We keep hearing from dairy farms with old, narrow barns that they want to stop running a diesel mixer indoors. I'd like us to build them a self-propelled electric feed mixer that one person walks along with and steers by hand. It has to chop and mix hay, silage and meal, weigh each ingredient to about 10 kg as it goes in, and feed out on either side through an opening at least 500 mm wide. Rate it at 10 m³ and 2,500 kg. It works twice a day, every day, in dust, ammonia and splashes. It must restart fully loaded after a power cut, and back out of a jam.

It has to fit doors 2.1 m wide and 3.0 m high, be no longer than 6 m ready to drive, and turn round in an 8 m yard. Some floors lie over slurry pits, so keep it under 3.5 t empty. Top speed is 4 km/h, and it must start loaded on a short 5 % ramp. People also load by hand at the front, so that sill can't be above 1.15 m. Mixing must stop if the loading opening is uncovered, travel must stop when the driver lets go, and there must be a stop button at hand. Supply is 400 V three-phase with 40 A fuses, and the socket can be 40 m of cable away. The machine draws about 21 kW.

We'd sell about 25 a year, and each should cost us less than €40,000 to build. We're a steel fabrication shop with a small machine shop. There's no money for casting patterns or moulds, and our wood router takes nothing over 2.5 m. Farmers do their own repairs with ordinary spanners, so wearing parts should be things a dealer has on the shelf.

# The design

**What a full load asks**

2,500 kg presses on the mixing gear with 24.5 kN. Dragged at a friction of 0.6 and a radius of 0.24 m, it asks about 3,500 N m. Cutting and settled silage can double that, so I aim for 7,000 N m running and more for starting. With 3,000 kg of machine, 5.5 t must start on the ramp. At 5 % slope and 3.5 % starting resistance that takes 4.6 kN.

**A long trough for a low door**

One upright auger in a round tub is the simplest mixer. But a tub 2.1 m across needs 2.9 m of depth for 10 m³, and with 0.5 m under it the door is too low. I lay two augers side by side in a long trough.

The tiller and rear drive leave room for a trough 3,515 mm long. It is 1,755 mm wide at its widest, with plywood boards above. The front sill stands at about 1,035 mm, under a stainless flap.

Cost rules out a stainless trough, so it is painted S355. The floors are 8 mm, where feed scours them, and the side walls 5 mm. Walls of 8 mm would add about 200 kg.

**Augers that chop**

Each auger is a 159 x 10 mm tube with 480 mm flights. The flights are of opposite hand from each end and push feed to paddles opposite the outlets. Sixty round knives pass 8 mm from the floor and about 7 mm from fixed knives on the ridge. With 16 kN spread over 3.4 m, a tube sags about 3 mm, which leaves 5 mm at the floor for run-out and weld distortion, to be measured on the first machine.

**One motor for both augers**

A gear motor for each auger would need two gearboxes and two inverters, and a jammed auger could not borrow the other's torque. One 18.5 kW motor and one chain cost less and share it. The reduction is 26.5 x 33/13 = 67.3. That gives 22 rpm and, at 90 % efficiency, 7,300 N m.

An inverter spares the fuses a direct start, reverses the augers and gives 165 % torque, about 12,000 N m. A coupling slips at 210 N m on the motor shaft, just above the inverter's 198.

The 13-tooth sprocket pulls 120 x 26.5 / 0.0929 = 34 kN. One row of this 44.45 mm chain is rated at about 9.5 kW and three rows at about 23.8 kW, figures to confirm with the supplier. I use three rows. A shock factor of 1.4 makes 26 kW of the motor's 18.5, so the chain's life is still to be worked out. A larger drive sprocket would ease the pull, but 19 teeth need 48-tooth wheels, 680 mm across on augers 560 mm apart.

The chain runs in an oil bath, as it works every day. An M20 rod moves one idler to take up about 2 % wear.

**Feeding out on either side**

Hydraulic doors would need a pump, oil and hoses for two short strokes. Instead, a 0.18 kW worm gear motor draws each door along the wall by rack and pinion, and the worm holds it. With the boards raised for the full volume, feed 1.87 m deep at 250 kg/m³ presses a 0.43 m² opening with 2.0 kN. At a friction of 0.6 on the feed and 0.3 in the guides the door asks 1.8 kN, and the drive gives 2.6 kN. The door moves 600 mm and leaves 578 mm of the 700 mm outlet clear.

**Three wheels, three load cells**

Two front wheels steering 40° would need a circle of over 10 m. A single driven front wheel turns 85° each way and brings it to about 6.8 m.

Three load cells carry the trough, so an uneven floor cannot lift one off its load. They stand near the wheels. The steering ring takes about 21 kN, 185 mm ahead of the frame rails, which bends the head plate there, 328 x 25 mm, with some 115 MPa. A pull of 5.5 kN at the floor, 0.48 m below, raises that to about 190 MPa, so the welds there need a fatigue sum.

The travel motor has 2.2 kW and a total reduction of 50. It gives 590 N m at the wheel, 1,060 at peak, which on a 192.5 mm radius is 3.1 and 5.5 kN. The motor brake's 16 N m hold 16 x 50 / 0.1925 = 4.2 kN, against 2.7 kN on the ramp.

**The hand that steers**

The tiller hangs on two springs. Pressing it down closes a safety sensor and frees travel. Letting go stops the drive and closes the brake. It swivels 35° to either side, so the driver can walk nearer one side, though still ahead of the machine. There the tiller could pin him or her against a wall, so before release its head must get a pressure switch, facing the driver, that stops the machine and backs it off. From 4 km/h on the level the brake still needs 1.11² x 5.5 / (2 x 4.2) = 0.8 m to stop a full machine, so the driver must creep near walls, and the switch is to be tested loaded. Down the 5 % ramp only 1.5 kN of braking is left and it needs 2.3 m, so the motor must get a stronger brake.

A straight cable drop through the steering bearing would twist 85° in about 0.26 m, or 330° a metre, roughly twice what torsion cable bears. The cables therefore lie in a loose flat loop between two clamps, where steering only bends them.

**Power from the roof**

A spring reel holds 50 m of cable, and a switch stops travel with two turns left. The cable leaves over a swivelling sheave on a mast. A 500 N snag pulls 0.92 m above the mast's upper bolt, and the cable's leg to the reel pulls down as hard, 0.23 m beside the mast. Together, 575 N m, they bend its 40 x 40 x 5 tube at the bolt's hole with up to about 145 MPa. Raised by the 0.17 m that the full volume needs, the mast bears about 165 MPa there.

**Cut, fold, turn and buy**

At 25 a year nothing pays for special castings. Plates and sheets are laser-cut, and threads are tapped in jigs. End walls are 15 mm thick, so M14 screws engage a full diameter. Each flight is a cut half ring pressed to half a turn. Hubs and housings are turned, with bearing and seal seats bored in one chucking where they must run true. The main chain's wheels are cut from 450 HB wear plate, and preheated where they are welded. Each board is two lapped halves, 1,640 mm long, to suit the router.

The tiller, flap and chutes are stainless, because hands and feed would rub paint off. Motors, bearings, seals, chains, load cells and switchgear are catalogue parts.

**Building and mending it**

Frame, wheels, load cells and fork come first, and the welded trough is lowered onto them. Each auger is 3,455 mm long and drops between end walls 3,485 mm apart. Its journal then enters from the front and its drive shaft from the rear. Gearbox, chain and motor follow, then slides, flap, tiller, reel, mast and cabinet.

The chain is reached through a bolted door and each knife comes off with one screw. Spanners and hexagon keys do both, but pressed bearings need a puller. A distributor greases the augers' rear bearings, slide pinions and steering ring.

**Against the brief**

- Volume, 10 m³: missed. Trough and boards enclose about 9.1 m³, 6.8 of it below the rim, but the ends are lower. Filled level with the flap's top, 1,525 mm up, the trough holds about 4.1 m³, and the rest must be heaped. Boards must also close both ends, above the flap in front, and all must rise by 0.9 / (1.7 x 3.2) = 0.17 m. The mast must rise with them, which the door allows, and loaders must lift higher. Hand loading then goes in under the front board, through a gap 490 mm high, to be tried with loose hay.
- Payload, 2,500 kg: to be tested. The drive wheel then carries about 2.3 t of its 2.5 t rating, and a load centred 0.2 m further forward uses up the rest.
- Width 1,863 mm, height 2,695 mm (about 2,865 mm with boards and mast raised), length 5,340 mm, or about 5,490 mm with the tiller pressed fully down: met.
- Turning circle, about 6.8 m with the tiller straight and 7.5 m with it swung out: met.
- Empty mass: 3,000 kg by estimate, to be weighed.
- Sill, about 1,035 mm: met.
- Outlet, 578 mm clear: met.
- Speed, 4 km/h: to be tested full on smooth level concrete. Above half speed the motor's torque falls, at the top to 1.5 kN at the wheel, 2.8 % of the full weight. If rolling takes more, the motor must grow.
- Ramp: to be tested for grip on wet concrete. It takes 4.6 kN of the 5.5 kN peak, so short ramps only.
- Weighing to 10 kg: to be tested at standstill, and missed if the machine moves more than about 14 m between ingredients. The reel is weighed too, and each metre of cable is 0.7 kg. Load on one spot, or zero the scale again.
- Loaded restart and reversing: to be tested.
- Supply: met at rated load, with about 32 A for mixing and 36 A with travel. An overload draws more, and the main switch's trip, set to 36 A, cuts it off if it lasts.
- Cable: about 45 m usable beyond the mast, met.
- Stops: to be tested. The stop button is on the tiller's control box. With a slide open, an arm can reach the knives, 0.4 m behind the chute's edge, so each outlet must get a guard. The shut flap presses its switch, so opening it does not force the contacts apart. Test it daily. Before release a second switch, which the opening flap itself forces apart, must be added so that one stuck contact cannot keep the augers turning.
- Dust, ammonia and splashes: to be tested. The cabinet's fan and filter are IP54, so no hose there.
- Dealer spares: met for seals, most bearings and the smaller chains. The main chain and its idler bearings are standard, but a dealer may have to order them. Knives, the main chain's wheels, the slides' racks, pinions, slippers and guide strips, and the chutes' mats come from us. That misses the need, so each dealer must hold a set of them before the first sale.
- Cost: not costed, and to be priced before the first order. The single auger drive, painted trough and lack of moulds serve it.

The model still has the 16 N m brake, and the boards and mast at their lower height, and lacks the end boards, the outlets' guards, the tiller's pressure switch and the flap's second switch.

Three weak spots remain. If one auger jams and takes all the torque, its two keys press their hub with 12,700 / 0.04 / 2 / (5 x 103 mm²), about 310 MPa. S355 bar this thick yields at 295 MPa or less, so the hubs need a stronger steel. A door stalled at 4.5 kN loads the stainless rack's teeth to about their yield before the overload trip acts, so the racks must be of a harder grade. Turning the wheel of a full machine at standstill takes an estimated 330 N at the handlebar, still to be tested, so it should be steered while rolling. If the test confirms it, the steering needs power assistance.

design.py (build123d, millimetres) builds the pieces and their assembly, and ends with product, the parts list, where each made piece names the folder of its shop programs. Its other words: bodies: what moves as one, the first standing still; joins: how the copies of a body hold; joints: a tree, each at 0 in the pose drawn; stops: copies that meet at the end of a range; couples: gears, screws, belts and cables; followers: pushed along until they touch; rolls: how it runs on the floor; springs: their two ends; cables: drawn only; order: each copy with the way it comes from, and how far; show: about six seconds of the product at work; along: threaded on before the wire is fixed; carries: the load of its use; yearly: how many are made in a year; spec: the ratings, loads, sizes and flows of such a product; drives: what moves each axis; tools: tool points with their payload. Part 1 of 7:

FILE: design.py
"""Self-propelled electric feed mixer, 10 m3: two horizontal augers, a slide and a chute on each side, tiller steering.

x runs across, y from the front wall to the rear, z up. "Left" is +x and "right" is -x, as the machine drives.
"""
import math
from functools import cache

from build123d import *


def sin(a): return math.sin(math.radians(a))
def cos(a): return math.cos(math.radians(a))
def tan(a): return math.tan(math.radians(a))
def asin(v): return math.degrees(math.asin(v))


SIDES = (-1, 1)  # right, left
SEAM = 0.05  # root gap of welds beside folded or pressed pieces
TIGHT, SNUG = 0.06, 0.5  # interference of pressed metal rings and bushes, and of rubber ones
PITCH = {3: 0.5, 4: 0.7, 5: 0.8, 6: 1, 8: 1.25, 10: 1.5, 12: 1.75, 14: 2, 16: 2, 20: 2.5, 24: 3}  # ISO 261
CLEAR = {3: 3.4, 4: 4.5, 5: 5.5, 6: 6.6, 8: 9, 10: 11, 12: 13.5, 14: 15.5, 16: 17.5, 20: 22}  # ISO 273

# ---------------------------------------------------------------- trough
AUGER_X, AUGER_Z = 280, 795
SHELL_R = 266  # from an auger's axis to the outside of floor and wall
LEAN, POST_LEAN, RIM_LEAN = 17, 11.5, 25
WALL_T, FLOOR_T, END_T, POST_T = 5, 8, 15, 10
WALL_BEND, FLOOR_BEND = 10, 18
WALL_BOLT = 14  # what screws into the end walls and the case frame engages one diameter
PAYLOAD_Z = 1600  # the centre of a full load
REAR_Y = 3500  # inner face of the rear wall
BACK_Y = REAR_Y + END_T
FLOOR_Z = AUGER_Z - SHELL_R
SEAM_Z, KNEE_Z, SHOULDER_Z, RIM_Z, RIM_X = 735, 1800, 1885, 2000, 846
LEDGE_Z, REAR_TOP_Z = 1030, 1782
OVERHANG = 12  # of the end walls beyond the shell
END_BOTTOM, END_CORNER_Z = (411, 522), 630
POST_TOP, POST_W = (814, 856), 131
LEDGE_FRONT, LEDGE_EAR, LIFT_SLOT_X = -20, -45, 618
REAR_LEDGE, REAR_EAR_X = (70, 12), 770
SPARE_HOLE, SPARE_HOLES = 11, ((478, 1463), (603, 1463), (-805, 1900), (805, 1900))
SOCKET, SOCKET_WALL, SOCKET_Z, SOCKET_Y = 110, 6, 562, (-55, 220)
RIDGE_W, RIDGE_H, RIDGE_Z = 30, 40, 670
COUNTER_L, COUNTER_T, COUNTER_W, COUNTER_TEETH, COUNTER_SCREWS = 860, 10, (44, 68), 12, (-330, 0, 330)
COUNTER_Y = [(END_T + REAR_Y) / 2 + (i - 1.5) * (COUNTER_L + 2) for i in range(4)]


def wall_x(z):
    """Outer face of the leaning wall at height z."""
    return AUGER_X + SHELL_R / cos(LEAN) + (z - AUGER_Z) * tan(LEAN)


def channel_corner(r, a, b):
    """Where two facets of a floor channel meet; they lie r from the auger, facing a and b degrees below the horizontal."""
    reach = r / cos((b - a) / 2)
    return AUGER_X + reach * cos((a + b) / 2), AUGER_Z - reach * sin((a + b) / 2)


BILGE, KEEL, INNER_KEEL = (channel_corner(SHELL_R, a, b) for a, b in ((LEAN, 45), (45, 90), (90, 135)))
KNEE_X = wall_x(KNEE_Z)
NECK_Z = SHOULDER_Z + (KNEE_X - RIM_X) / tan(RIM_LEAN)

BOARD_Y, BOARD_L, BOARD_Z, BOARD_T, BOARD_LAP = 1815, 3200, 1930, 22, 80
BOARD_END_H, BOARD_SLOPE, BOARD_R, BOARD_CROWN_R = 447, 6, 480, 3000
BOARD_BOLT, BOARD_BOLT_Z, BOARD_BOLT_PITCH = (10, 40), 1965, 370
BOARD_BOLT_Y = [BOARD_Y + i * BOARD_BOLT_PITCH for i in range(-4, 5)]

# ---------------------------------------------------------------- flap; v runs up the leaning posts, w out of them
FLAP_T, FLAP_V, FLAP_HALF, FLAP_FLANGE, FLAP_LIP, FLAP_FOOT = 3, (1.5, 505), (547, 704), 26, 20, 18
SLOT_COUNT, SLOT_PITCH, SLOT_SIZE, SLOT_V = 7, 29, (10, 70), 408
ARROW_X, ARROW_V, ARROW_R = (-264, -190), (362, 416), 18
HINGE_X, HINGE_Y, HINGE_Z, HINGE_EYE, LUG_T, LUG_V = 346, -32, 1022.5, (24, 20), 8, (16, 122)
FLAP_OPEN = 189.8
LATCH_X, LATCH_V, LATCH_T, LATCH_W, LATCH_BOSS, LATCH_TONGUE, LATCH_TAIL, LATCH_SPACER = 695, 357, 5, 28, 54, 82, 60, 3.5
LATCH_FLARE, LATCH_TIP_W, LATCH_TAB, LATCH_TAB_RISE, LATCH_RAMP, LATCH_RAMP_W = (42, 74), 34, 42, 55, 25, 8
LATCH_STOP_R = 40
LATCH_STOP_ANGLE = asin((LATCH_W / 2 + 5) / LATCH_STOP_R)
LATCH_STOP = (LATCH_X - LATCH_STOP_R * cos(LATCH_STOP_ANGLE), LATCH_V - LATCH_STOP_R * sin(LATCH_STOP_ANGLE))
SWITCH_X, SWITCH_NECK, SWITCH_BODY, SWITCH_HOLES, SWITCH_ROLLER, SWITCH_TRAVEL = 683, 30, (52, 80, 42), ((-16, 42), (-16, 98)), (12, 5), 3
HOOD_T, HOOD_LAP, HOOD_SCREWS = 2, 22, ((42, 8), (98, 8))
CLIP_AT, CLIP_PITCH, CLIP_REACH, CLIP_LOOP, SWITCH_TUBE = (756, 712), 144, 17, 16, (9, 12, 230)
CLIPS = [(CLIP_AT[0] + s * sin(LEAN), CLIP_AT[1] + s * cos(LEAN)) for s in (0, CLIP_PITCH)]

# ---------------------------------------------------------------- augers
TUBE_D, TUBE_WALL, TUBE_Y = 159, 10, (38, 3445)
FLIGHT_D, FLIGHT_T, FLIGHT_PITCH, FLIGHT_SPAN = 480, 10, 400, 179.6
FRONT_FLIGHTS, REAR_FLIGHTS, FLIGHT_Y = 7, 8, (45, 3440)
KNIFE_R, KNIFE_ANGLES, KNIFE_D, KNIFE_T, KNIFE_NOTCHES, KNIFE_BEVEL = 200, (-45, 45), 100, 8, 10, 16
SEAT_D, SEAT_H, SEAT_PROUD = 36, 18, 4
PADDLE, PADDLE_Y = (160, 330, 15), 1640
HUB_D = TUBE_D - 2 * TUBE_WALL - 0.5  # each spigot is turned 0.5 under the measured bore of its tube; V-blocks centre collar and tube for welding
FRONT_HUB_Y, FRONT_HUB_L, REAR_HUB_L, REAR_HUB_COLLAR, HUB_FLOOR, HUB_PLUG = 30, 100, 170, 40, 84, (20, 7)
COVER_D, COVER_H, COVER_PCD, COVER_BOLTS, COVER_SPIGOT, COVER_SINK, NIPPLE_R = 220, 26, 166, 5, 100, 5, 68
FRONT_BEARING, FRONT_BEARING_Y, FRONT_SEAL = (60, 110, 28), 64, (80, 110, 10)  # 22212
AUGER_FLOAT = 10  # each way on the journal: trough and auger are each welded to 4 mm
REAR_BEARING, REAR_SEAL, CAP_SEAL = (80, 140, 33), (90, 120, 12), (100, 125, 12)  # 22216
SHAFT_D, SHAFT_KEY = 80, (22, 14, 125, 9)  # DIN 6885: width, height, length, depth in the shaft
CROSS_SCREW, CROSS_HOLE, CROSS_SINK, CROSS_AT = 12, 13, (20, 14), REAR_HUB_COLLAR / 2  # through rear hub and shaft, between the keys; ISO 273 fine
HOUSING_D, HOUSING_SPIGOT, HOUSING_PCD, HOUSING_H, HOUSING_NOSE, CAP_T = 230, 160, 190, 40, 25, 15
UNION_THREAD, UNION_L, UNION_ANGLE = (8, 1, 10), 18, 30  # M8 x 1, over the grease groove of the bearing
HOUSING_END = BACK_Y + HOUSING_H
AUGER_END = TUBE_Y[1] + REAR_HUB_COLLAR
WHEEL_HUB_L, WHEEL_SEAT, WHEEL_T, END_WASHER, LOCK_WASHER = 130, 120, 20, (90, 10), (21.4, 30.7, 3.4)
CHAIN_Y = HOUSING_END + 60
SHAFT_KEY_Y = (AUGER_END - 85, HOUSING_END + WHEEL_HUB_L / 2 - 1)

# ---------------------------------------------------------------- main drive
MAIN_CHAIN, ROW_PITCH = (44.45, 25.4, 25.2, 42.2, 16.4), 52.2  # ISO 606 140H-3: pitch, roller, inner width, plate height, and on each side two plates and the pin's end
ROWS = {"middle": 0, "front": -ROW_PITCH, "rear": ROW_PITCH}
AUGER_TEETH, DRIVE_TEETH, IDLER_TEETH, GEARBOX_RATIO = 33, 13, 9, 26.5
DRIVE_HUB_L, RING_BORE, STAY, STAY_PCD, STAYS = 140, 260, (40, 134), 350, 3  # eleven teeth from stay to stay, so a ring fits only with its teeth in line
DRIVE_Z, IDLERS = 1300, ((-551, 972), (72, 1055))  # the right idler reverses the right auger and tensions the chain; the left one wraps the drive sprocket by 145 degrees
IDLER_WHEELS = [(k, row) for k in SIDES for row in ROWS if (k, row) != (-1, "middle")]  # on the right the tensioner plate lies in the middle row
IDLER_BEARING, IDLER_COLLAR, IDLER_HEAD, IDLER_WASHER = (50, 80, 40), 60, 8, (22, 72, 6)  # SL04 5010 PP
IDLER_BOSS, IDLER_SET_SCREW, IDLER_EAR, PULLER_THREAD = 80, 8, 100, (12, 20)
TENSION_WAY, TENSION_TRAVEL, TENSION_USED = 32, 40, 3  # takes up over 2 % of the chain
TENSIONER_NOSE, TENSIONER_END, TENSIONER_W, TENSIONER_T = 72, 195, 60, 40
TENSIONER_SLOT = (115, (-14.5, 14.5), 15)  # along, across, width
BED_SPAN, BED_T = (80, 214), CHAIN_Y - BACK_Y - TENSIONER_T / 2
TENSIONER_STOP = (265, 50, 15, 40)  # foot, head, toe, thickness
TENSIONER_BOLTS = [(TENSIONER_SLOT[0] - TENSION_TRAVEL / 2, y) for y in TENSIONER_SLOT[1]]
JACK_THREAD, JACK_IN = (20, 40), 35
CASE_DEPTH, CASE_T, CASE_BEND, FRAME_T, FRAME_LAND, CASE_DOOR_T = 200, 6, 14, 15, 30, 6
GASKET_T, GASKET_SPACER = 6, (10.5, 16, 4)  # the spacers leave the foam squeezed by a third
CASE_PATH = [(-460, FLOOR_Z), KEEL, BILGE, (wall_x(930), 930), (200, 1480), (-160, 1480), (-650, 1150), (-690, 870), (-668, 740)]
CASE_BACK = BACK_Y + CASE_DEPTH + FRAME_T
WINDOW_TOP, CASE_DOOR_TOP = 1092, 1134
OIL_PORTS, OIL_THREAD, OIL_PITCH, OIL_BOSS = ((280, 548), (335, 590), (335, 1030)), 20, 1.5, (40, 20)  # drain, level, filler; DIN 910
LINE_HOLE, LINE_HOLES_AT = 12, (0.1, 0.15)  # for the grease lines, as shares of the rim's upper left flat
LINE_TUBE, LINE_TUBE_R, LINE_TUBES_AT = (7, 10, 80), 195, ((1, 33), (1, 40), (-1, UNION_ANGLE))  # bore, outside, length; from an auger's axis; that auger's side, and the angle
EARTH_SCREW, EARTH_AT, FRAME_EARTH, EARTH_LUG_T = 10, (-659, 1163), (-30, 350), 1.5
GEARBOX_SPIGOT, GEARBOX_FLANGE, GEARBOX_PCD, GEARBOX_INPUT, GEARBOX_DROP = 230, (300, 20), 265, 240, 330
COUPLING_D, COUPLING_SPAN, INPUT_SHAFT, INPUT_KEY = 115, (50, 200), 35, (10, 8, 70, 5)  # slips at 210 N m, 12700 N m at the augers
GEARBOX_BOLTS = [(GEARBOX_PCD / 2 * cos(a), GEARBOX_PCD / 2 * sin(a)) for a in (0, 45, 135, 180, 225, 315)]
MOTOR_FLANGE, MOTOR_PCD, MOTOR_SPIGOT, MOTOR_SHAFT, MOTOR_L = (350, 16), 300, 250, (48, 110), 600  # IEC 180M, B5

# ---------------------------------------------------------------- slides and chutes; s runs up the wall from DATUM_Z, n out of it
DATUM_Z = 630
OUTLET_Y, OUTLET_W, OUTLET_TOP, TONGUE_X, GUSSET_T = 1620, 700, 520, 476, 8
CHANNEL, CHANNEL_N, CHANNEL_Y = (20, 20, 3), -7, (1215, 2300)
CHANNEL_S = (FLOOR_Z - SEAM - DATUM_Z + CHANNEL_N * sin(LEAN)) / cos(LEAN) - CHANNEL[1]  # its inner lip meets the sill
DOOR_W, DOOR_S, DOOR_T, DOOR_N, DOOR_TRAVEL = 744, (CHANNEL_S + CHANNEL[2] + SEAM, 570), 6, 3, 600
RAIL, RAIL_S, RAIL_Y, RAIL_BOLTS, RAIL_BOLT_N = (60, 8), 590, (1215, 2645), (-600, -300, 0, 300, 600), 25
STRIP, STRIP_L, STRIP_REBATE = (36, 30), 1350, (9.5, 16)
RAIL_MID = sum(RAIL_Y) / 2
DOOR_POST, DOOR_STOP = (35, 10), (10, 40, 10)
STUD_Y, RACK_S, RACK, RACK_N, RACK_Y, RACK_TEETH = 1940, 250, (50, 15), 18, (1915, 2890), 72
MODULE, PINION_TEETH, PINION_Y, PINION_W, PINION_SHAFT, BACKLASH = 3, 24, 2840, 18, 20, 0.3
PINION_S = RACK_S + RACK[0] / 2 - MODULE + MODULE * PINION_TEETH / 2
SLIDE_CHAIN, SLIDE_TEETH, SLIDE_CENTRES, SLIDE_WORM, SLIDE_CHAIN_N = (12.7, 8.51, 7.75, 11.8, 3), (23, 13), 151, 100, 142  # ISO 606 08B-1
BLOCK_N, BLOCK_L, BLOCK_W, BLOCK_TAIL, BLOCK_SCREWS, PINION_BUSH = 38, 76, 60, 15, (20, 56), (20, 26, 25, 32, 3)
SLIPPER_D, SLIPPER_FLANGE = 30, (44, 3)
SLIPPER_S = RACK_S - RACK[0] / 2 - SLIPPER_D / 2 - 0.2
SLIDE_GEAR = dict(centres=50, half=60, below=60, above=84, width=84, worm=13, shaft=20, motor=(130, 225), feet=(48, 27), bolt=8)
SLIDE_GEAR_N, SLIDE_GEAR_S = 75, PINION_S + SLIDE_CENTRES
SHELF, SHELF_T = (130, 125), 10
SHELF_S = SLIDE_GEAR_S - SLIDE_GEAR["below"] - SHELF_T
GUARD_T, GUARD_N, GUARD_HALF, GUARD_LOW = 2, 164, 72, 64
SPLAY, CHEEK_HALF, CHEEK_T, CHEEK_N, LUG_W = 12, 368, 3, 55, 30
LUG_REACH = (CHEEK_N - CHANNEL_N - CHANNEL[0] - SEAM - (CHEEK_T / 2 + LUG_T) * sin(SPLAY)) / cos(SPLAY)
CHEEK_HOLES = (-123, RAIL_S - LUG_REACH)
CHUTE_START, CHUTE_SLOPE, CHUTE_L, CHUTE_T = (18, -100), 13, 290, 3
MAT_SPAN, MAT_T, MAT_HALF, MAT_SCALLOPS, MAT_STRIP, MAT_SCREWS = (205, 500), 6, (392, 445), 5, (44, 4), (-330, 0, 330)
MAT_SCREW_AT = MAT_SPAN[0] + MAT_STRIP[0] / 2
CONDUIT, CONDUIT_Y, CONDUIT_S = (30, 2), 3400, (-110, 190)

# ---------------------------------------------------------------- frame, load cells and rear wheels
BEAM, BEAM_WALL, BEAM_Z = 80, 5, 429
FRAME_TOP = BEAM_Z + BEAM / 2
AXLE_Y, AXLE_HALF, REAR_TYRE, WHEEL_OUT = 3200, 470, (540, 155, 229), 92  # 6.00-9
FRAME_FRONT, FRAME_SPREAD = (100, 500), 7
CROSS_Y, CROSS, DUCT, DUCT_Y = (900, 2000), (60, 4), (70, 40, 2), (820, 3240)
PLATE_T, HEAD_HALF, HEAD_END, HEAD_NOSE, WEB_X, WEB_Y = 20, 175, 760, 150, 400, 2880
CELL, CELL_HOLES, CELL_BOSS, CELL_RELIEF, CELL_PLATE_T = (171.5, 37, 43), (95, 133), (36, 3), 4, 25  # 4.4 t shear beam
MOUNT, LOAD_HOLE, LOAD_SLEEVE, LOAD_BOLT, BUFFER_T = (60, 12), 26, 20, 14, 6  # the trough rocks on rubber and shifts 3 each way until the sleeve bears
LOAD_WASHER = (15, 36, 6)  # DIN 7349
FRONT_CELL_Y, REAR_CELL = 543, (465, 3300)
CELL_Z = FRAME_TOP + CELL_PLATE_T
PAD_Z = CELL_Z + CELL[2] + CELL_BOSS[1] + MOUNT[1]  # the pads are tacked to the trough while bolted to dummy cells on its own frame
LOAD_SLEEVE_L = PAD_Z - CELL_Z - CELL_RELIEF + BUFFER_T
PAD_L, PAD_OUT = 90, 497
INNER_TAPER, OUTER_TAPER, HUB_SEAL, TAPER_Z = (50, 90, 21.75), (35, 72, 18.25), (60, 90, 10), (32, 102)  # 30210, 30207
HUB_Z, HUB_FLANGE, HUB_PILOT, WHEEL_PCD, WHEEL_BOLTS, DISC_T = (18, 150), (175, 92, 112), 94, 140, 5, 8
STUB_THREAD = (24, 120.5, 156)
JUNCTION, JUNCTION_X, SUM_BOARD, SUM_BOARD_HOLES, SUM_TERMINALS = (150, 76, 45), -200, (100, 56, 1.6), (44, 22), (37, 10)

# ---------------------------------------------------------------- steered drive unit; the fork's y runs to the rear from the steering axis
STEER_Y, STEER_POSE, STEER_LOCK = 315, 6.5, 85
FRONT_TYRE = (385, 125, 203)  # 15 x 4.5-8
FRONT_AXLE_Z = FRONT_TYRE[0] / 2
SLEW, SLEW_RACE, SLEW_PCD, SLEW_BOLTS, SLEW_STEP = (122, 226, 34), 175, (140, 208), 8, 4
DECK, DECK_T, DECK_NOSE, STEER_STOP_R, STEER_STOP_D = 176, 15, 30, 135, 20
DECK_Z = FRAME_TOP - SLEW[2] - DECK_T
STEER_STOP_ANGLE = STEER_LOCK + asin((DECK_NOSE + STEER_STOP_D) / 2 / STEER_STOP_R)
FORK_IN, FORK_T, FORK_TOP = 128, 15, 360
ARCH_Y, ARCH_T, ARCH_FOOT, ARCH_OPENING, ARCH_HOLE, FORK_WEB_T = 60, 15, 300, (72, 398), (100, 345, 26), 8
DECK_HOLE, WHEEL_GUARD_T, WHEEL_GUARD_FOOT = 90, 3, 310
CLAMP, CLAMP_COVER, CLAMP_BORE, CLAMP_SCREWS, CLAMP_THREAD = (30, 50, 36), 3, 21.3, ((0, -16.5), (0, 16.5)), (6, 10)  # DIN 3015-1 size 3
BUNDLE = {"motor": (0, -5), "controls": (4.5, 4.5), "stop": (-4.5, 4.5), "sensor": (-8.2, -2.2)}  # the cables in a clamp's bore, across and up
CLAMP_BRACKET, FORK_CLAMP_WAY, FORK_CLAMP_R = (80, 80, 30), 135, 40  # outer radius, width, thickness
LOOP_EXIT, FRAME_CLAMP_WAY, FRAME_CLAMP_BACK = (-17, 412), 30, 60  # where the cables turn toward the duct, from the steering axis
LOOP_X, LOOP_Y, LOOP_R, LOOP_LEAD, LOOP_LEAD_R, FIXED_BEND = -283, (120, 290), 115, 50, 170, 48  # the free loop between the clamps
TRAY = [(125, -125, 115), (125, 190, 30), (-40, 190, 10), (-40, 285, 30), (-106, 400, 10), (-300, 340, 80), (-300, 100, 200), (-175, -125, 120)]
TRAY_T, TRAY_POCKET, TRAY_THREAD, TRAY_SCREWS = 6, 24, (8, 14), ((-130, 250), (95, 150), (-88, -80))
FLANGE_BEARING, FRONT_AXLE, AXLE_SEAT, AXLE_KEY, AXLE_KEY_X = (137, 105, 16), (45, 390), 55, (16, 10, 160, 6), -43  # UCF209; DIN 6885
BEARING_STOPS = [(k * 45, FRONT_AXLE_Z + FLANGE_BEARING[0] / 2 + 7) for k in SIDES]
TRAVEL_CHAIN, TRAVEL_TEETH, TRAVEL_WORM, TRAVEL_CHAIN_X, TRAVEL_SHAFT = (25.4, 15.88, 17, 21, 6), (24, 12), 25, -100, (352, 184)  # ISO 606 16B-1
TRAVEL_GEAR = dict(centres=90, half=92, below=90, above=135, width=130, worm=22, shaft=35, motor=(176, 250), feet=(50, 45), bolt=10)
TRAVEL_HUB, TRAVEL_HUBS_OUT, TRAVEL_KEY = 34, (24, 42), (10, 8, 70, 5)  # both keys bear 100 MPa at rated torque
MOTOR_BOX, MOTOR_BOX_LID, MOTOR_BOX_SCREWS, MOTOR_GLAND_AT = (144, 112), 6, 48, (121, 30)
TIE_AT, TIE_HOLE, MOTOR_CABLE_D = (205, 328), 7.5, 12
GEAR_PLATE, GEAR_PLATE_T = 150, 12
JACK_BAR, JACK_BAR_AT, JACK_SCREW, JACK_X = (40, 25), (245, 300), (12, 55), -50
TILT_AXIS, TILT_DROP, ARM_T, ARM_TAIL, SLEEVE_D = (-268, 222), 15, 10, 24, 18
ARM_OUT = FORK_IN - 0.5
STOP_PIN, TILT_STOP_R, SWIVEL_STOP_R = (16, 12), 62, 54
SENSOR, SENSOR_R, SENSOR_ANGLE, SENSOR_HOLES, SENSOR_PAD = (52, 20, 12), 54, 16, ((86, 0), (100, 0)), (30, 20, 12)  # on from 5 degrees of tilt
TILT_STOP_ANGLE = TILT_DROP + asin((ARM_TAIL + STOP_PIN[0]) / 2 / TILT_STOP_R)
SPRING_PINS, SPRING_PIN, SPRING_X, SPRING = ((-232, 346), (105, 338)), (16, 68), 174, (30, 4.5)
CARRIER_T, CARRIER_TOP, CARRIER_NOSE, CARRIER_BEND = 6, 358, -415, 10
SKID = [(CARRIER_NOSE, 312), (-375, 255), (-305, 205)]
CHEEK_WINDOW, CHEEK_NOTCH = (38, 25, 3, (-288, 330)), (59, 72, 5, (-364, CARRIER_TOP))
SWIVEL_Y, SWIVEL_RANGE, INDEX_D, INDEX_T = -378, 35, 180, 8
SWIVEL_PIN, SWIVEL_NECK, SWIVEL_PLAY, SWIVEL_WASHER = 24, 20, 0.2, (17, 40, 6)  # 600 N across the handlebar bend the pin with 165 MPa
TILLER, TILLER_WALL, TILLER_START, TILLER_KNEE, TILLER_RISE, TILLER_BEND, TILLER_UP = 50, 3, -355, -910, 60, 150, 393
TILLER_Z = CARRIER_TOP + INDEX_T + TILLER / 2
SWIVEL_STOP_ANGLE = SWIVEL_RANGE + asin((TILLER + STOP_PIN[0]) / 2 / SWIVEL_STOP_R)
PAWL, PAWL_TIP, PAWL_PLAY, PAWL_GUIDE_Y, PAWL_GUIDE_T = (26, 6), -438, 0.6, (-469, -529), 10
ROD_D, ROD_X, ROD_Z, ROD_TIP, ROD_KNEE, ROD_RISE, ROD_UP, ROD_BEND, ROD_TRAVEL = 8, 42, CARRIER_TOP + INDEX_T / 2, -545, -850, 35, 185, 20, 27
ROD_LUG_Y, ROD_LUG_T, ROD_COLLAR, ROD_SPRING = (-615, -770), 6, (8, 16, 8), (12, 1)  # DIN 705
ROD_SPRING_FREE = 100
ROD_SPRING_L = ROD_TIP - ROD_LUG_Y[0]
# the tiller head: a runs up along the tube from its end, b toward the trough
HEAD_W, HEAD_T, HEAD_BEND, HEAD_B, HEAD_FOLD, HEAD_NECK, HEAD_WINDOW = 200, 6, 12, 45, 243, 70, (62, 85)
BAR_AT, BAR_D, BAR_WALL, BAR_KNEE, BAR_SWEEP, BAR_ARM, BAR_BEND, GRIP = (279, 76), 22, 2, 58, 16, 150, 60, (32, 132)
BOX, BOX_A, BOX_WALL, BOX_LID, BOX_SCREWS, BOX_LID_SCREWS, BOX_GLAND_X = (175, 150, 76), 153, 3, 34, (54, 48), (77, 65), 14
BOX_RIM, LID_SCREW_SEAT = (1.5, 5), 15
STOP_BUTTON_B, KNOBS = 39, ((-45, 35), (45, 35), (-45, -35), (45, -35), (0, 0))

# ---------------------------------------------------------------- cable mast, reel, cabinet and display
MAST, MAST_WALL, MAST_ARM_T, MAST_AT, MAST_Z, MAST_BOLT_Z = 40, 5, 12, (570, 3780), (1450, 2310), (1500, 1720)
CABLE_X, CABLE_D, MAST_BUSH, MAST_BUSH_Z, SWIVEL_D, SWIVEL_HEAD = 340, 20, (45, 110), 2220, 32, (64, 10)
SHEAVE_R, SHEAVE_W, SHEAVE_Z, SHEAVE_GAP, SHEAVE_PLATE_T, SHEAVE_BORE, CABLE_RISE, GUIDE_OUT, GUIDE_D = 120, 28, 180, 30, 4, 20, 5, 135, 24
CABLE_OUT, MAST_POSE = 3400, -2
REEL_R, REEL_FLANGE, REEL_W, REEL_Z, REEL_PCD, BRACKET_T, BRACKET_Z = 290, 640, 228, 1300, 240, 12, (1150, 1760)
REEL_X, REEL_BARREL = 300, 440  # 50 m lie in three layers of eleven turns
REEL_Y = MAST_AT[1] + REEL_R
BRACKET_X = MAST_AT[0] - MAST / 2 - BRACKET_T
CABINET, CABINET_AT, CABINET_WALL, CABINET_BOLTS, PANEL_BOLTS, PANEL_Z, PANEL_T = (400, 600, 210), (-355, 1480), 2, (180, 270), (160, 258), 14, 4
CABINET_RAILS, CABINET_RAILS_X, DIN_RAIL = (180, 25, -110, -215), 89, (176, 35, 7.5)  # EN 60715
INVERTER, INVERTER_AT, INVERTER_EAR, INVERTER_SCREWS = (175, 300, 187), (-89, 60), (20, 3), (70, 160)
RESISTOR, RESISTOR_AT, RESISTOR_EAR, RESISTOR_SCREWS = (120, 80, 15), (-88, -195), (20, 5), 72
ISOLATOR_X, ISOLATOR_SHAFT, DOOR_DEPTH = 39, 6, 18
CARRIER_PLATE_T, CABINET_CARRIER_TOP = 10, 1775
GLANDS = [(-122, 55, 32), (-140, 120, 32)] + [(15 + 30 * i, 45, 20) for i in range(5)] + [(x, 125, 20) for x in (168, 138, 108, 60, 30)]  # across, from the back, thread
CABINET_EARTH, DOOR_EARTH, EARTH_STUD = (-230, 90), (-185, 40), (8, 14)
DISPLAY_AT, DISPLAY_POST, DISPLAY, DISPLAY_Z = (-435, 3640), (30, 3, 230), (240, 160, 70), 2160
DISPLAY_KEYS, HOLDER_L, HOLDER_T = (5, 36, 22), 175, 48
VENT, VENT_FRAME, VENT_AT, FAN_DEPTH = 177, 204, (-97, 185), 70
GREASE_BLOCK, GREASE_AT, GREASE_SCREWS = (40, 140, 35), (600, 1350), 60


# ================================================================ sketches and features used by many pieces
UP, DOWN = (Align.CENTER, Align.CENTER, Align.MIN), (Align.CENTER, Align.CENTER, Align.MAX)


def outline(points, plane=Plane.XY):
    """A closed sketch through points (x, y); a third figure rounds that corner, a negative one chamfers it."""
    area = sum(a[0] * b[1] - b[0] * a[1] for a, b in zip(points, points[1:] + points[:1]))
    with BuildSketch(plane) as sketch:
        Polygon(*[p[:2] for p in (points if area > 0 else points[::-1])], align=None)
        for x, y, size in (p for p in points if len(p) == 3):
            corner = sketch.vertices().sort_by_distance((x, y, 0))[0]
            fillet(corner, size) if size > 0 else chamfer(corner, -size)
    return sketch.sketch


def half_section(points):
    """The profile (r, z) of a round piece."""
    return outline(points, Plane.XZ)


def mirrored(points):
    """An outline from its +x half."""
    return points + [(-p[0], *p[1:]) for p in points[::-1] if p[0]]


def shifted(points, by, closed=False):
    """The line through points, moved to its left."""
    ways = [(Vector(*b) - Vector(*a)).normalized() for a, b in zip(points, points[1:] + points[:closed])]
    normals = [Vector(-w.Y, w.X) for w in ways]
    pairs = zip(normals[-1:] + normals, normals) if closed else zip(normals[:1] + normals, normals + normals[-1:])
    return [tuple(Vector(*p) + (a + b) * (by / (1 + a.dot(b))))[:2] for p, (a, b) in zip(points, pairs)]


def folded(points, t, r, plane=Plane.XY):
    """The section of a sheet: one face runs through points, the metal lies to the left, bends have the inside radius r."""
    other = shifted(points, t)
    left = [(b[0] - a[0]) * (c[1] - b[1]) > (b[1] - a[1]) * (c[0] - b[0]) for a, b, c in zip(points, points[1:], points[2:])]
    face = [points[0], *[(*p, r + t * k) for p, k in zip(points[1:], left)], points[-1]]
    back = [other[0], *[(*p, r + t * (not k)) for p, k in zip(other[1:], left)], other[-1]]
    return outline(face + back[::-1], plane)


def ring(outer, inner, plane=Plane.XY):
    with BuildSketch(plane) as sketch:
        Circle(outer / 2)
        Circle(inner / 2, mode=Mode.SUBTRACT)
    return sketch.sketch


def hollow_section(w, h, wall, plane=Plane.XY):
    """Cold-formed tube, EN 10219."""
    with BuildSketch(plane) as sketch:
        RectangleRounded(w, h, 2 * wall)
        RectangleRounded(w - 2 * wall, h - 2 * wall, wall, mode=Mode.SUBTRACT)
    return sketch.sketch


def rounded(w, h, r, at=(0, 0), plane=Plane.XY):
    with BuildSketch(plane) as sketch:
        with Locations(at):
            RectangleRounded(w, h, r)
    return sketch.sketch


def circle_of(d, count, start=0, at=(0, 0)):
    return [(at[0] + d / 2 * cos(start + 360 * i / count), at[1] + d / 2 * sin(start + 360 * i / count)) for i in range(count)]


def corners(x, y):
    return [(a * x, b * y) for a in SIDES for b in SIDES]


def aim(point, z, x=None):
    return Plane(origin=point, x_dir=x, z_dir=z).location


def holes(d, places):
    with Locations(*places):
        Hole(d / 2)


def bores(d, depth, places):
    with Locations(*places):
        Cylinder(d / 2, depth, align=DOWN, mode=Mode.SUBTRACT)


def drilled(d, depth, places):
    """Blind holes that end in the point of a 118 degree drill."""
    bores(d, depth, places)
    with Locations(*places), Locations((0, 0, -depth)):
        Cone(0, d / 2, d / 2 / tan(59), align=DOWN, mode=Mode.SUBTRACT)


def core_hole(d, depth):
    """Diameter and depth that are drilled for a blind thread."""
    return round(d - PITCH[d] + 0.02, 1), depth + 3 * PITCH[d]


def tapped(d, depth, places):
    bores(d, depth, places)
    drilled(*core_hole(d, depth), places)


def countersunk(d, places):
    """For ISO 10642."""
    with Locations(*places):
        CounterSinkHole(CLEAR[d] / 2, 1.12 * d, counter_sink_angle=90)


def keyseat(key, shaft, z, angle=0):
    """DIN 6885 form A, on the +X side of a shaft along Z."""
    with BuildSketch(Plane.YZ.rotated((0, 0, angle)).offset(shaft / 2 - key[3])) as seat:
        with Locations((0, z)):
            SlotOverall(key[2], key[0], rotation=90)
    extrude(seat.sketch, key[1], mode=Mode.SUBTRACT)


def keyway_top(key, bore):
    return bore / 2 - key[3] + key[1] + 0.4


def keyway(key, bore, angle=0):
    with Locations(Rot(0, 0, angle)):
        Box(keyway_top(key, bore), key[0], 1000, align=(Align.MIN, Align.CENTER, Align.CENTER), mode=Mode.SUBTRACT)


def pitch_radius(chain, teeth):
    return chain[0] / 2 / sin(180 / teeth)


def toothed(tooth, count):
    """The face inside a circular pattern of one tooth."""
    return Face(Wire([edge.rotate(Axis.Z, 360 * i / count) for i in range(count) for edge in tooth.edges()]))


def sprocket_outline(chain, teeth):
    """Roller seats and arc flanks after ISO 606, with a seat on +X."""
    seat = 0.505 * chain[1] + 0.03
    flank, height, half = chain[0] - seat, 0.28 * chain[0], chain[0] / 2
    chord = pitch_radius(chain, teeth) * cos(180 / teeth)
    rise = asin(height / flank)

    def spot(angle, side, step=0.5):
        return Vector(chord + flank * sin(angle), side * (flank * cos(angle) - half)).rotate(Axis.Z, 360 * step / teeth)

    with BuildSketch() as sketch:
        with BuildLine(mode=Mode.PRIVATE) as tooth:
            ThreePointArc(spot(0, 1, -0.5), (pitch_radius(chain, teeth) - seat, 0), spot(0, -1))
            ThreePointArc(spot(0, -1), spot(rise / 2, -1), spot(rise, -1))
            Line(spot(rise, -1), spot(rise, 1))
            ThreePointArc(spot(rise, 1), spot(rise / 2, 1), spot(0, 1))
        add(toothed(tooth, teeth))
    return sketch.sketch


def chain_run(chain, wheels):
    """The rollers of a chain round wheels (x, y, teeth, +1 inside the loop or -1 outside), and the angle of a roller on each wheel."""
    radii = [w[3] * pitch_radius(chain, w[2]) for w in wheels]
    count = len(wheels)
    headings = []
    for i, (a, b) in enumerate(zip(wheels, wheels[1:] + wheels[:1])):
        headings.append(math.degrees(math.atan2(b[1] - a[1], b[0] - a[0])) - asin((radii[(i + 1) % count] - radii[i]) / math.dist(a[:2], b[:2])))

    def on_wheel(i, heading):
        return Vector(wheels[i][0] + radii[i] * sin(heading), wheels[i][1] - radii[i] * cos(heading))

    wraps = [w[3] * (headings[i] - headings[i - 1]) % 360 * w[2] / 360 for i, w in enumerate(wheels)]
    spans = [(on_wheel(i, h), on_wheel((i + 1) % count, h)) for i, h in enumerate(headings)]
    free = sum((b - a).length for a, b in spans)
    step = free / (2 * round((sum(wraps) + free / chain[0]) / 2) - sum(wraps))
    rollers, phases, at = [], [], wraps[0] / 2 % 1
    for i, (a, b) in enumerate(spans):
        turn = wheels[i][3] * 360 / wheels[i][2]
        phases.append(headings[i - 1] + at * turn - 90 * wheels[i][3])
        while at < wraps[i]:
            rollers.append(on_wheel(i, headings[i - 1] + at * turn))
            at += 1
        at, links = at - wraps[i], (b - a).length / step
        while at < links:
            rollers.append(a + (b - a) * (at / links))
            at += 1
        at -= links
    return rollers, phases


MAIN_ROLLERS, MAIN_PHASES = chain_run(MAIN_CHAIN, [(0, DRIVE_Z, DRIVE_TEETH, 1), (*IDLERS[0], IDLER_TEETH, 1),
                                                   *[(k * AUGER_X, AUGER_Z, AUGER_TEETH, k) for k in SIDES], (*IDLERS[1], IDLER_TEETH, -1)])
DRIVE_PHASE, IDLER_PHASES, AUGER_PHASES = MAIN_PHASES[0], MAIN_PHASES[1::3], MAIN_PHASES[2:4]
TRAVEL_ROLLERS, TRAVEL_PHASES = chain_run(TRAVEL_CHAIN, [(0, FRONT_AXLE_Z, TRAVEL_TEETH[0], 1), (*TRAVEL_SHAFT, TRAVEL_TEETH[1], 1)])
SLIDE_ROLLERS, SLIDE_PHASES = chain_run(SLIDE_CHAIN, [(0, 0, SLIDE_TEETH[0], 1), (0, SLIDE_CENTRES, SLIDE_TEETH[1], 1)])


# ================================================================ frames of reference
def across(y):
    """For a plate across the machine: X is x, Y is z, and its thickness runs forward from y."""
    return aim((0, y, 0), (0, -1, 0), (1, 0, 0))


def along(x):
    """For a plate along the machine: X is y, Y is z, and its thickness runs to +x."""
    return aim((x, 0, 0), (1, 0, 0), (0, 1, 0))


def rearward(x, y, z, phase=0):
    """For a round piece whose Z runs to the rear."""
    return aim((x, y, z), (0, 1, 0), (cos(phase), 0, sin(phase)))


def wall_out(k): return Vector(k * cos(LEAN), 0, -sin(LEAN))
def wall_up(k): return Vector(k * sin(LEAN), 0, cos(LEAN))
def wall_point(k, y, s, n): return Vector(k * wall_x(DATUM_Z), y, DATUM_Z) + wall_up(k) * s + wall_out(k) * n


def on_wall(k, y, s, n):
    """On the wall of side k: Y up the wall, Z out of it."""
    return aim(wall_point(k, y, s, n), wall_out(k), (0, k, 0))


def off_wall(k, y, s, n):
    """For a shelf on the wall of side k: Y out of the wall, Z up it."""
    return aim(wall_point(k, y, s, n), wall_up(k), (0, -k, 0))


def cheek_frame(k, end, s=0):
    """The middle plane of a chute's cheek, on the line of its two bolts: X away from the wall, Y up it."""
    out = wall_out(k) * cos(SPLAY) + Vector(0, end * sin(SPLAY), 0)
    return aim(wall_point(k, OUTLET_Y + end * CHEEK_HALF, s, CHEEK_N), out.cross(wall_up(k)), out)


def chute_frame(k):
    """The top of a chute's floor: Y down the slope."""
    return off_wall(k, OUTLET_Y, CHUTE_START[1], CHUTE_START[0]) * Rot(-CHUTE_SLOPE, 0, 0)


FLIP = Rot(180, 0, 0)
POSTS = aim((0, END_T - POST_T / cos(POST_LEAN), LEDGE_Z), (0, -cos(POST_LEAN), sin(POST_LEAN)), (1, 0, 0))  # X, v, w
SWITCH = Pos(-SWITCH_X, FLAP_V[1] + (SWITCH_ROLLER[0] * cos(LEAN) + SWITCH_ROLLER[1] * sin(LEAN)) / 2) * Rot(0, 0, LEAN)
FORK = Pos(0, STEER_Y, 0) * Rot(0, 0, STEER_POSE)
HEAD = FORK * aim((0, TILLER_KNEE - TILLER_UP * cos(TILLER_RISE), TILLER_Z + TILLER_UP * sin(TILLER_RISE)), (0, sin(TILLER_RISE), cos(TILLER_RISE)), (-1, 0, 0))  # -x, a, b
CONTROL = HEAD * Pos(0, BOX_A, HEAD_T - HEAD_B)
CUPBOARD = aim((CABINET_AT[0], CASE_BACK + CARRIER_PLATE_T, CABINET_AT[1]), (0, 1, 0), (-1, 0, 0))
SUMMING = aim((JUNCTION_X, AXLE_Y + BEAM / 2, BEAM_Z), (0, 1, 0), (-1, 0, 0))
MAST_HEAD = Pos(CABLE_X, MAST_AT[1], MAST_BUSH_Z + MAST_BUSH[1] + SWIVEL_HEAD[1]) * Rot(0, 0, MAST_POSE)
TENSIONER = rearward(IDLERS[0][0], BACK_Y + BED_T, IDLERS[0][1], TENSION_WAY)  # X toward the stop, Z to the rear
GEARBOX = aim((0, CASE_BACK, DRIVE_Z), (0, 1, 0), (-1, 0, 0))  # Y up, Z to the rear
MOTOR = aim((0, CASE_BACK + GEARBOX_INPUT, DRIVE_Z - GEARBOX_DROP), (0, 0, -1), (0, 1, 0))  # Z from the flange to the fan


# ================================================================ trough
def end_x(z):
    return wall_x(z) + OVERHANG


def post_v(z):
    return (z - LEDGE_Z) / cos(POST_LEAN)


END_FOOT = [END_BOTTOM, (end_x(END_CORNER_Z), END_CORNER_Z)]
END_RIM = [(end_x(KNEE_Z), KNEE_Z, 150), (end_x(KNEE_Z), SHOULDER_Z + 3, 80), (POST_TOP[1], BOARD_Z + 2, 40), (POST_TOP[1], RIM_Z)]


def make_front_wall():
    top, notch = LEDGE_Z - END_T, SOCKET / 2 + SEAM
    with BuildPart() as part:
        extrude(outline(mirrored([(notch, SOCKET_Z + notch, 2 * SOCKET_WALL), (notch, END_BOTTOM[1]), *END_FOOT, (end_x(top), top)])), END_T)
        for k in SIDES:
            holes(COVER_SPIGOT + 0.6, [(k * AUGER_X, AUGER_Z)])
            holes(WALL_BOLT, circle_of(COVER_PCD, COVER_BOLTS, 90, (k * AUGER_X, AUGER_Z)))
    return part.part


def make_rear_wall():
    """Its right edge is carried out as the back of the chain case."""
    side = [*END_FOOT, *END_RIM, (REAR_EAR_X, RIM_Z - 60, 120), (REAR_EAR_X, REAR_TOP_Z)]
    bulge = shifted(CASE_PATH, -10, True)
    with BuildPart() as part:
        with BuildSketch():
            add(outline(mirrored(side)))
            add(outline([(0, END_BOTTOM[1]), (0, DRIVE_Z), *bulge[-3:], (bulge[0][0] - 3, END_BOTTOM[1])]))
        extrude(amount=END_T)
        for k in SIDES:
            holes(HOUSING_SPIGOT + 0.6, [(k * AUGER_X, AUGER_Z)])
            holes(WALL_BOLT, circle_of(HOUSING_PCD, 6, 0, (k * AUGER_X, AUGER_Z)))
        holes(SPARE_HOLE, SPARE_HOLES)
        holes(6, [(GREASE_AT[0], GREASE_AT[1] + k * GREASE_SCREWS) for k in SIDES])
    return part.part


def side_wall(k):
    path = [(wall_x(SEAM_Z + SEAM), SEAM_Z + SEAM), (KNEE_X, KNEE_Z), (KNEE_X, SHOULDER_Z), (RIM_X, NECK_Z), (RIM_X, RIM_Z)]
    knee = (KNEE_Z - 20 - DATUM_Z) / cos(LEAN)

    def behind_post(z, gap):
        return END_T + gap + (z - LEDGE_Z) * tan(POST_LEAN)

    with BuildPart() as part:
        extrude(folded(path, WALL_T, WALL_BEND, Plane.XZ.offset(-END_T)), END_T - REAR_Y)
        front_edge = [(behind_post(DATUM_Z + s * cos(LEAN) + WALL_T * sin(LEAN), SEAM), s) for s in (0, knee)]
        extrude(outline([*front_edge, (front_edge[0][0], knee)], Plane(on_wall(1, 0, 0, 0))), 20, both=True, mode=Mode.SUBTRACT)
        rim_edge = [(behind_post(z, 0.2), z) for z in (KNEE_Z - 30, RIM_Z + 1)]
        extrude(outline([*rim_edge, *[(0, z) for _, z in rim_edge[::-1]]], Plane.YZ), 1000, mode=Mode.SUBTRACT)
        extrude(rounded(OUTLET_W, 2 * OUTLET_TOP, 20, plane=Plane(on_wall(1, OUTLET_Y, 0, 0))), 20, both=True, mode=Mode.SUBTRACT)
        bores(CLEAR[BOARD_BOLT[0]], 2 * WALL_T, [aim((RIM_X, y, BOARD_BOLT_Z), (1, 0, 0)) for y in BOARD_BOLT_Y])
        if k < 0:
            mirror(about=Plane.YZ, mode=Mode.REPLACE)
    return part.part


def make_right_wall(): return side_wall(-1)
def make_left_wall(): return side_wall(1)


RELIEF_X = KEEL[0] - 20  # the slots beside the outlet's sill begin here


def floor_channel(k):
    """Step-bent round the auger; at the outlet the flat runs on as the sill."""
    ridge = RIDGE_W / 2 + SEAM
    path = [(ridge, FLOOR_Z + INNER_KEEL[0] - ridge), INNER_KEEL, KEEL, BILGE, (wall_x(SEAM_Z), SEAM_Z)]
    with BuildPart() as part:
        extrude(folded(path, FLOOR_T, FLOOR_BEND, Plane.XZ.offset(-END_T)), END_T - REAR_Y)
        with Locations((RELIEF_X, OUTLET_Y, FLOOR_Z)):
            Box(400, OUTLET_W + 2 * (GUSSET_T + 2 * SEAM), 600, align=(Align.MIN, Align.CENTER, Align.CENTER), mode=Mode.SUBTRACT)
            Box(TONGUE_X - RELIEF_X, OUTLET_W, FLOOR_T, align=(Align.MIN, Align.CENTER, Align.MIN))
        if k < 0:
            mirror(about=Plane.YZ, mode=Mode.REPLACE)
    return part.part


def make_right_floor(): return floor_channel(-1)
def make_left_floor(): return floor_channel(1)


def make_outlet_gusset():
    inside, top = SHELL_R - FLOOR_T, SEAM_Z
    with BuildPart() as part:
        extrude(outline([(RELIEF_X + SEAM, FLOOR_Z), (wall_x(FLOOR_Z), FLOOR_Z), (wall_x(top), top),
                         (wall_x(top) - FLOOR_T * cos(LEAN), top + FLOOR_T * sin(LEAN)), (*channel_corner(inside, LEAN, 45), FLOOR_BEND),
                         (*channel_corner(inside, 45, 90), FLOOR_BEND), (RELIEF_X + SEAM, FLOOR_Z + FLOOR_T)]), GUSSET_T)
    return part.part


def make_ridge_bar():
    with BuildPart() as part:
        with Locations((0, END_T, 0)):
            Box(RIDGE_W, REAR_Y - END_T, RIDGE_H, align=(Align.CENTER, Align.MIN, Align.MIN))
        tapped(12, 24, [(0, y + d, RIDGE_H) for y in COUNTER_Y for d in COUNTER_SCREWS])
    return part.part


def make_counter_knife():
    step = COUNTER_L / COUNTER_TEETH
    edge = [(COUNTER_W[i % 2] / 2, i * step / 2 - COUNTER_L / 2, *[8][:i % 2 == 0 and 0 < i < 2 * COUNTER_TEETH]) for i in range(2 * COUNTER_TEETH + 1)]
    with BuildPart() as part:
        extrude(outline(mirrored(edge)), COUNTER_T)
        countersunk(12, [(0, y, COUNTER_T) for y in COUNTER_SCREWS])
    return part.part


def make_front_ledge():
    """Stiffens the front wall; the slots in its ears take lifting shackles."""
    half = end_x(LEDGE_Z) + 18
    with BuildPart() as part:
        extrude(outline(mirrored([(LIFT_SLOT_X - 65, LEDGE_FRONT, 20), (LIFT_SLOT_X - 30, LEDGE_EAR, 35), (half, LEDGE_EAR, 35), (half, END_T, 16)])), END_T)
        for k in SIDES:
            extrude(rounded(50, 24, 11.5, (k * LIFT_SLOT_X, LEDGE_EAR + 28)), END_T, mode=Mode.SUBTRACT)
    return part.part


def make_rear_ledge():
    with BuildPart() as part:
        Box(2 * REAR_EAR_X - 1, *REAR_LEDGE, align=UP)
    return part.part

def corner_post(k):
    edge = [(end_x(LEDGE_Z), LEDGE_Z), *END_RIM, (POST_TOP[0], RIM_Z), (end_x(LEDGE_Z) - POST_W, LEDGE_Z)]
    with BuildPart() as part:
        extrude(outline([(k * x, max(post_v(z), POST_T * tan(POST_LEAN)), *r) for x, z, *r in edge]), -POST_T)
        holes(CLEAR[10], [(k * LATCH_X, LATCH_V)])
        holes(6, [(k * LATCH_STOP[0], LATCH_STOP[1])])
        if k < 0:
            holes(5, [SWITCH * Pos(*p) for p in SWITCH_HOLES])
            holes(6, [(-x, v) for x, v in CLIPS])
    return part.part


def make_right_post(): return corner_post(-1)
def make_left_post(): return corner_post(1)


def make_lifting_eye():
    """For lifting the bare trough onto the load cells."""
    with BuildPart() as part:
        extrude(outline([(0, 0), (130, 0), (110, 44, 15), (20, 44, 15)]), POST_T)
        extrude(rounded(50, 20, 9.5, (65, 22)), POST_T, mode=Mode.SUBTRACT)
    return part.part


def make_drawbar_socket():
    with BuildPart() as part:
        extrude(hollow_section(SOCKET, SOCKET, SOCKET_WALL), SOCKET_Y[1] - SOCKET_Y[0])
        holes(13, [aim((0, 0, 27), (0, 1, 0))])
    return part.part


def ridge_hollow(z):
    """Half the width between the floor channels."""
    return INNER_KEEL[0] - (z - FLOOR_Z) - 2 * SEAM


def ridge_plate(foot):
    with BuildPart() as part:
        extrude(outline(mirrored([(ridge_hollow(z), z) for z in (foot, RIDGE_Z - 5)])), POST_T)
    return part.part


def make_bulkhead(): return ridge_plate(FLOOR_Z + 12)
def make_pad_bulkhead(): return ridge_plate(PAD_Z + PLATE_T)


def make_front_pad():
    with BuildPart() as part:
        Box(2 * ridge_hollow(PAD_Z + PLATE_T), PAD_L, PLATE_T, align=UP)
        holes(LOAD_BOLT, [(0, 0)])
    return part.part


PAD_IN = KEEL[0] + PAD_Z + PLATE_T - FLOOR_Z + 2 * SEAM


def make_rear_pad():
    with BuildPart() as part:
        extrude(outline(mirrored([(PAD_L / 2, PAD_IN - REAR_CELL[0]), (PAD_L / 2, PAD_OUT - REAR_CELL[0], 5)])), PLATE_T)
        holes(LOAD_BOLT, [(0, 0)])
    return part.part


def make_pad_gusset():
    base, rise = PAD_Z + PLATE_T, 80
    with BuildPart() as part:
        extrude(outline([(PAD_IN + 8, base), (PAD_OUT - 2, base), (PAD_IN + rise + 4, base + rise - 4), (PAD_IN + rise, base + rise), (PAD_IN + 8, base + 8)]), GUSSET_T)
    return part.part


def make_board_half():
    # two halves lap at the crown, since a whole board is longer than the router's table
    half, lap = BOARD_L / 2, BOARD_LAP / 2
    crown = BOARD_END_H + half * tan(BOARD_SLOPE)
    with BuildPart() as part:
        extrude(outline(mirrored([(half, 0, 3), (half, BOARD_END_H, BOARD_R), (0, crown, BOARD_CROWN_R)])), BOARD_T)
        split(bisect_by=Plane.YZ.offset(-lap))
        with Locations((0, 0, BOARD_T / 2)):
            Box(BOARD_LAP, 2000, BOARD_T, align=UP, mode=Mode.SUBTRACT)
        holes(CLEAR[BOARD_BOLT[0]], [(y - BOARD_Y, BOARD_BOLT_Z - BOARD_Z) for y in BOARD_BOLT_Y if y >= BOARD_Y])
    return part.part


# ================================================================ flap
def make_flap():
    """Its lower flange lies over the ledge and keeps fingers out and meal in."""
    (low, high), (foot, top) = FLAP_V, FLAP_HALF
    toe = (low - FLAP_FOOT * sin(POST_LEAN), FLAP_FOOT * cos(POST_LEAN))
    with BuildPart() as part:
        extrude(folded([toe, (low, 0), (high, 0), (high, FLAP_FLANGE), (high - FLAP_LIP, FLAP_FLANGE)], FLAP_T, 4, Plane.YZ), top, both=True)
        for k in SIDES:
            extrude(outline([(k * foot, low - 10), (k * foot, low + 10), (k * top, high - 8), (k * (top + 10), high - 8), (k * (top + 10), low - 10)]), FLAP_FOOT + 1, mode=Mode.SUBTRACT)
            extrude(outline([(k * top, high - 8), (k * (top - 14), high - FLAP_LIP), (k * top, high - FLAP_LIP)], Plane.XY.offset(FLAP_FLANGE)), -FLAP_T, mode=Mode.SUBTRACT)
        with BuildSketch():
            with Locations((0, SLOT_V)), GridLocations(SLOT_PITCH, 0, SLOT_COUNT, 1):
                RectangleRounded(*SLOT_SIZE, 2)
            with Locations(*[(x, v) for x in ARROW_X for v in ARROW_V]):
                SlotArc(Edge.make_circle(ARROW_R, start_angle=20, end_angle=160), 4)
        extrude(amount=FLAP_T, mode=Mode.SUBTRACT)
    return part.part


HINGE_V, HINGE_W = tuple((POSTS.inverse() * Pos(0, HINGE_Y, HINGE_Z)).position)[1:]


def make_hinge_lug():
    root, eye = FLAP_T + SEAM, HINGE_EYE[0] / 2 - 0.5
    with BuildPart() as part:
        with BuildSketch():
            add(outline([(LUG_V[0], root), (3, HINGE_W - 7), (HINGE_V, HINGE_W - 7), (HINGE_V, HINGE_W + eye), (35, HINGE_W + 6, 150), (LUG_V[1], 12), (LUG_V[1], root)]))
            with Locations((HINGE_V, HINGE_W)):
                Circle(eye)
        extrude(amount=LUG_T / 2, both=True)
        holes(10.3, [(HINGE_V, HINGE_W)])
    return part.part


def make_hinge_eye():
    r, length = HINGE_EYE[0] / 2, HINGE_EYE[1]
    with BuildPart() as part:
        revolve(half_section([(5.15, 0), (r, 0), (r, length, -0.8), (5.15, length)]), Axis.Z)
    return part.part


def make_latch_blank():
    """A turn button; its round tip is bent up as a finger tab."""
    (start, end), reach = LATCH_FLARE, LATCH_TAB / 2 + 6
    tab = (LATCH_TONGUE + reach * cos(LATCH_TAB_RISE), reach * sin(LATCH_TAB_RISE))
    with BuildPart() as part:
        with BuildSketch():
            add(outline([(x, y, *r) for y, x, *r in mirrored([(LATCH_W / 2, -LATCH_TAIL, LATCH_W / 2 - 1), (LATCH_W / 2, start), (LATCH_TIP_W / 2, end)])]))
            Circle(LATCH_BOSS / 2)
        extrude(amount=LATCH_T)
        extrude(folded([(end, 0), (LATCH_TONGUE, 0), tab], LATCH_T, LATCH_T, Plane.XZ), LATCH_TIP_W / 2, both=True)
        with Locations(Pos(tab[0], 0, tab[1]) * Rot(0, -LATCH_TAB_RISE, 0)):
            Cylinder(LATCH_TAB / 2, LATCH_T, align=UP)
        holes(10.5, [(0, 0)])
    return part.part


RAMP_SKEW = math.degrees(math.atan2(LATCH_RAMP_W - (LATCH_TIP_W - LATCH_W) / 2, LATCH_FLARE[1] - LATCH_FLARE[0]))
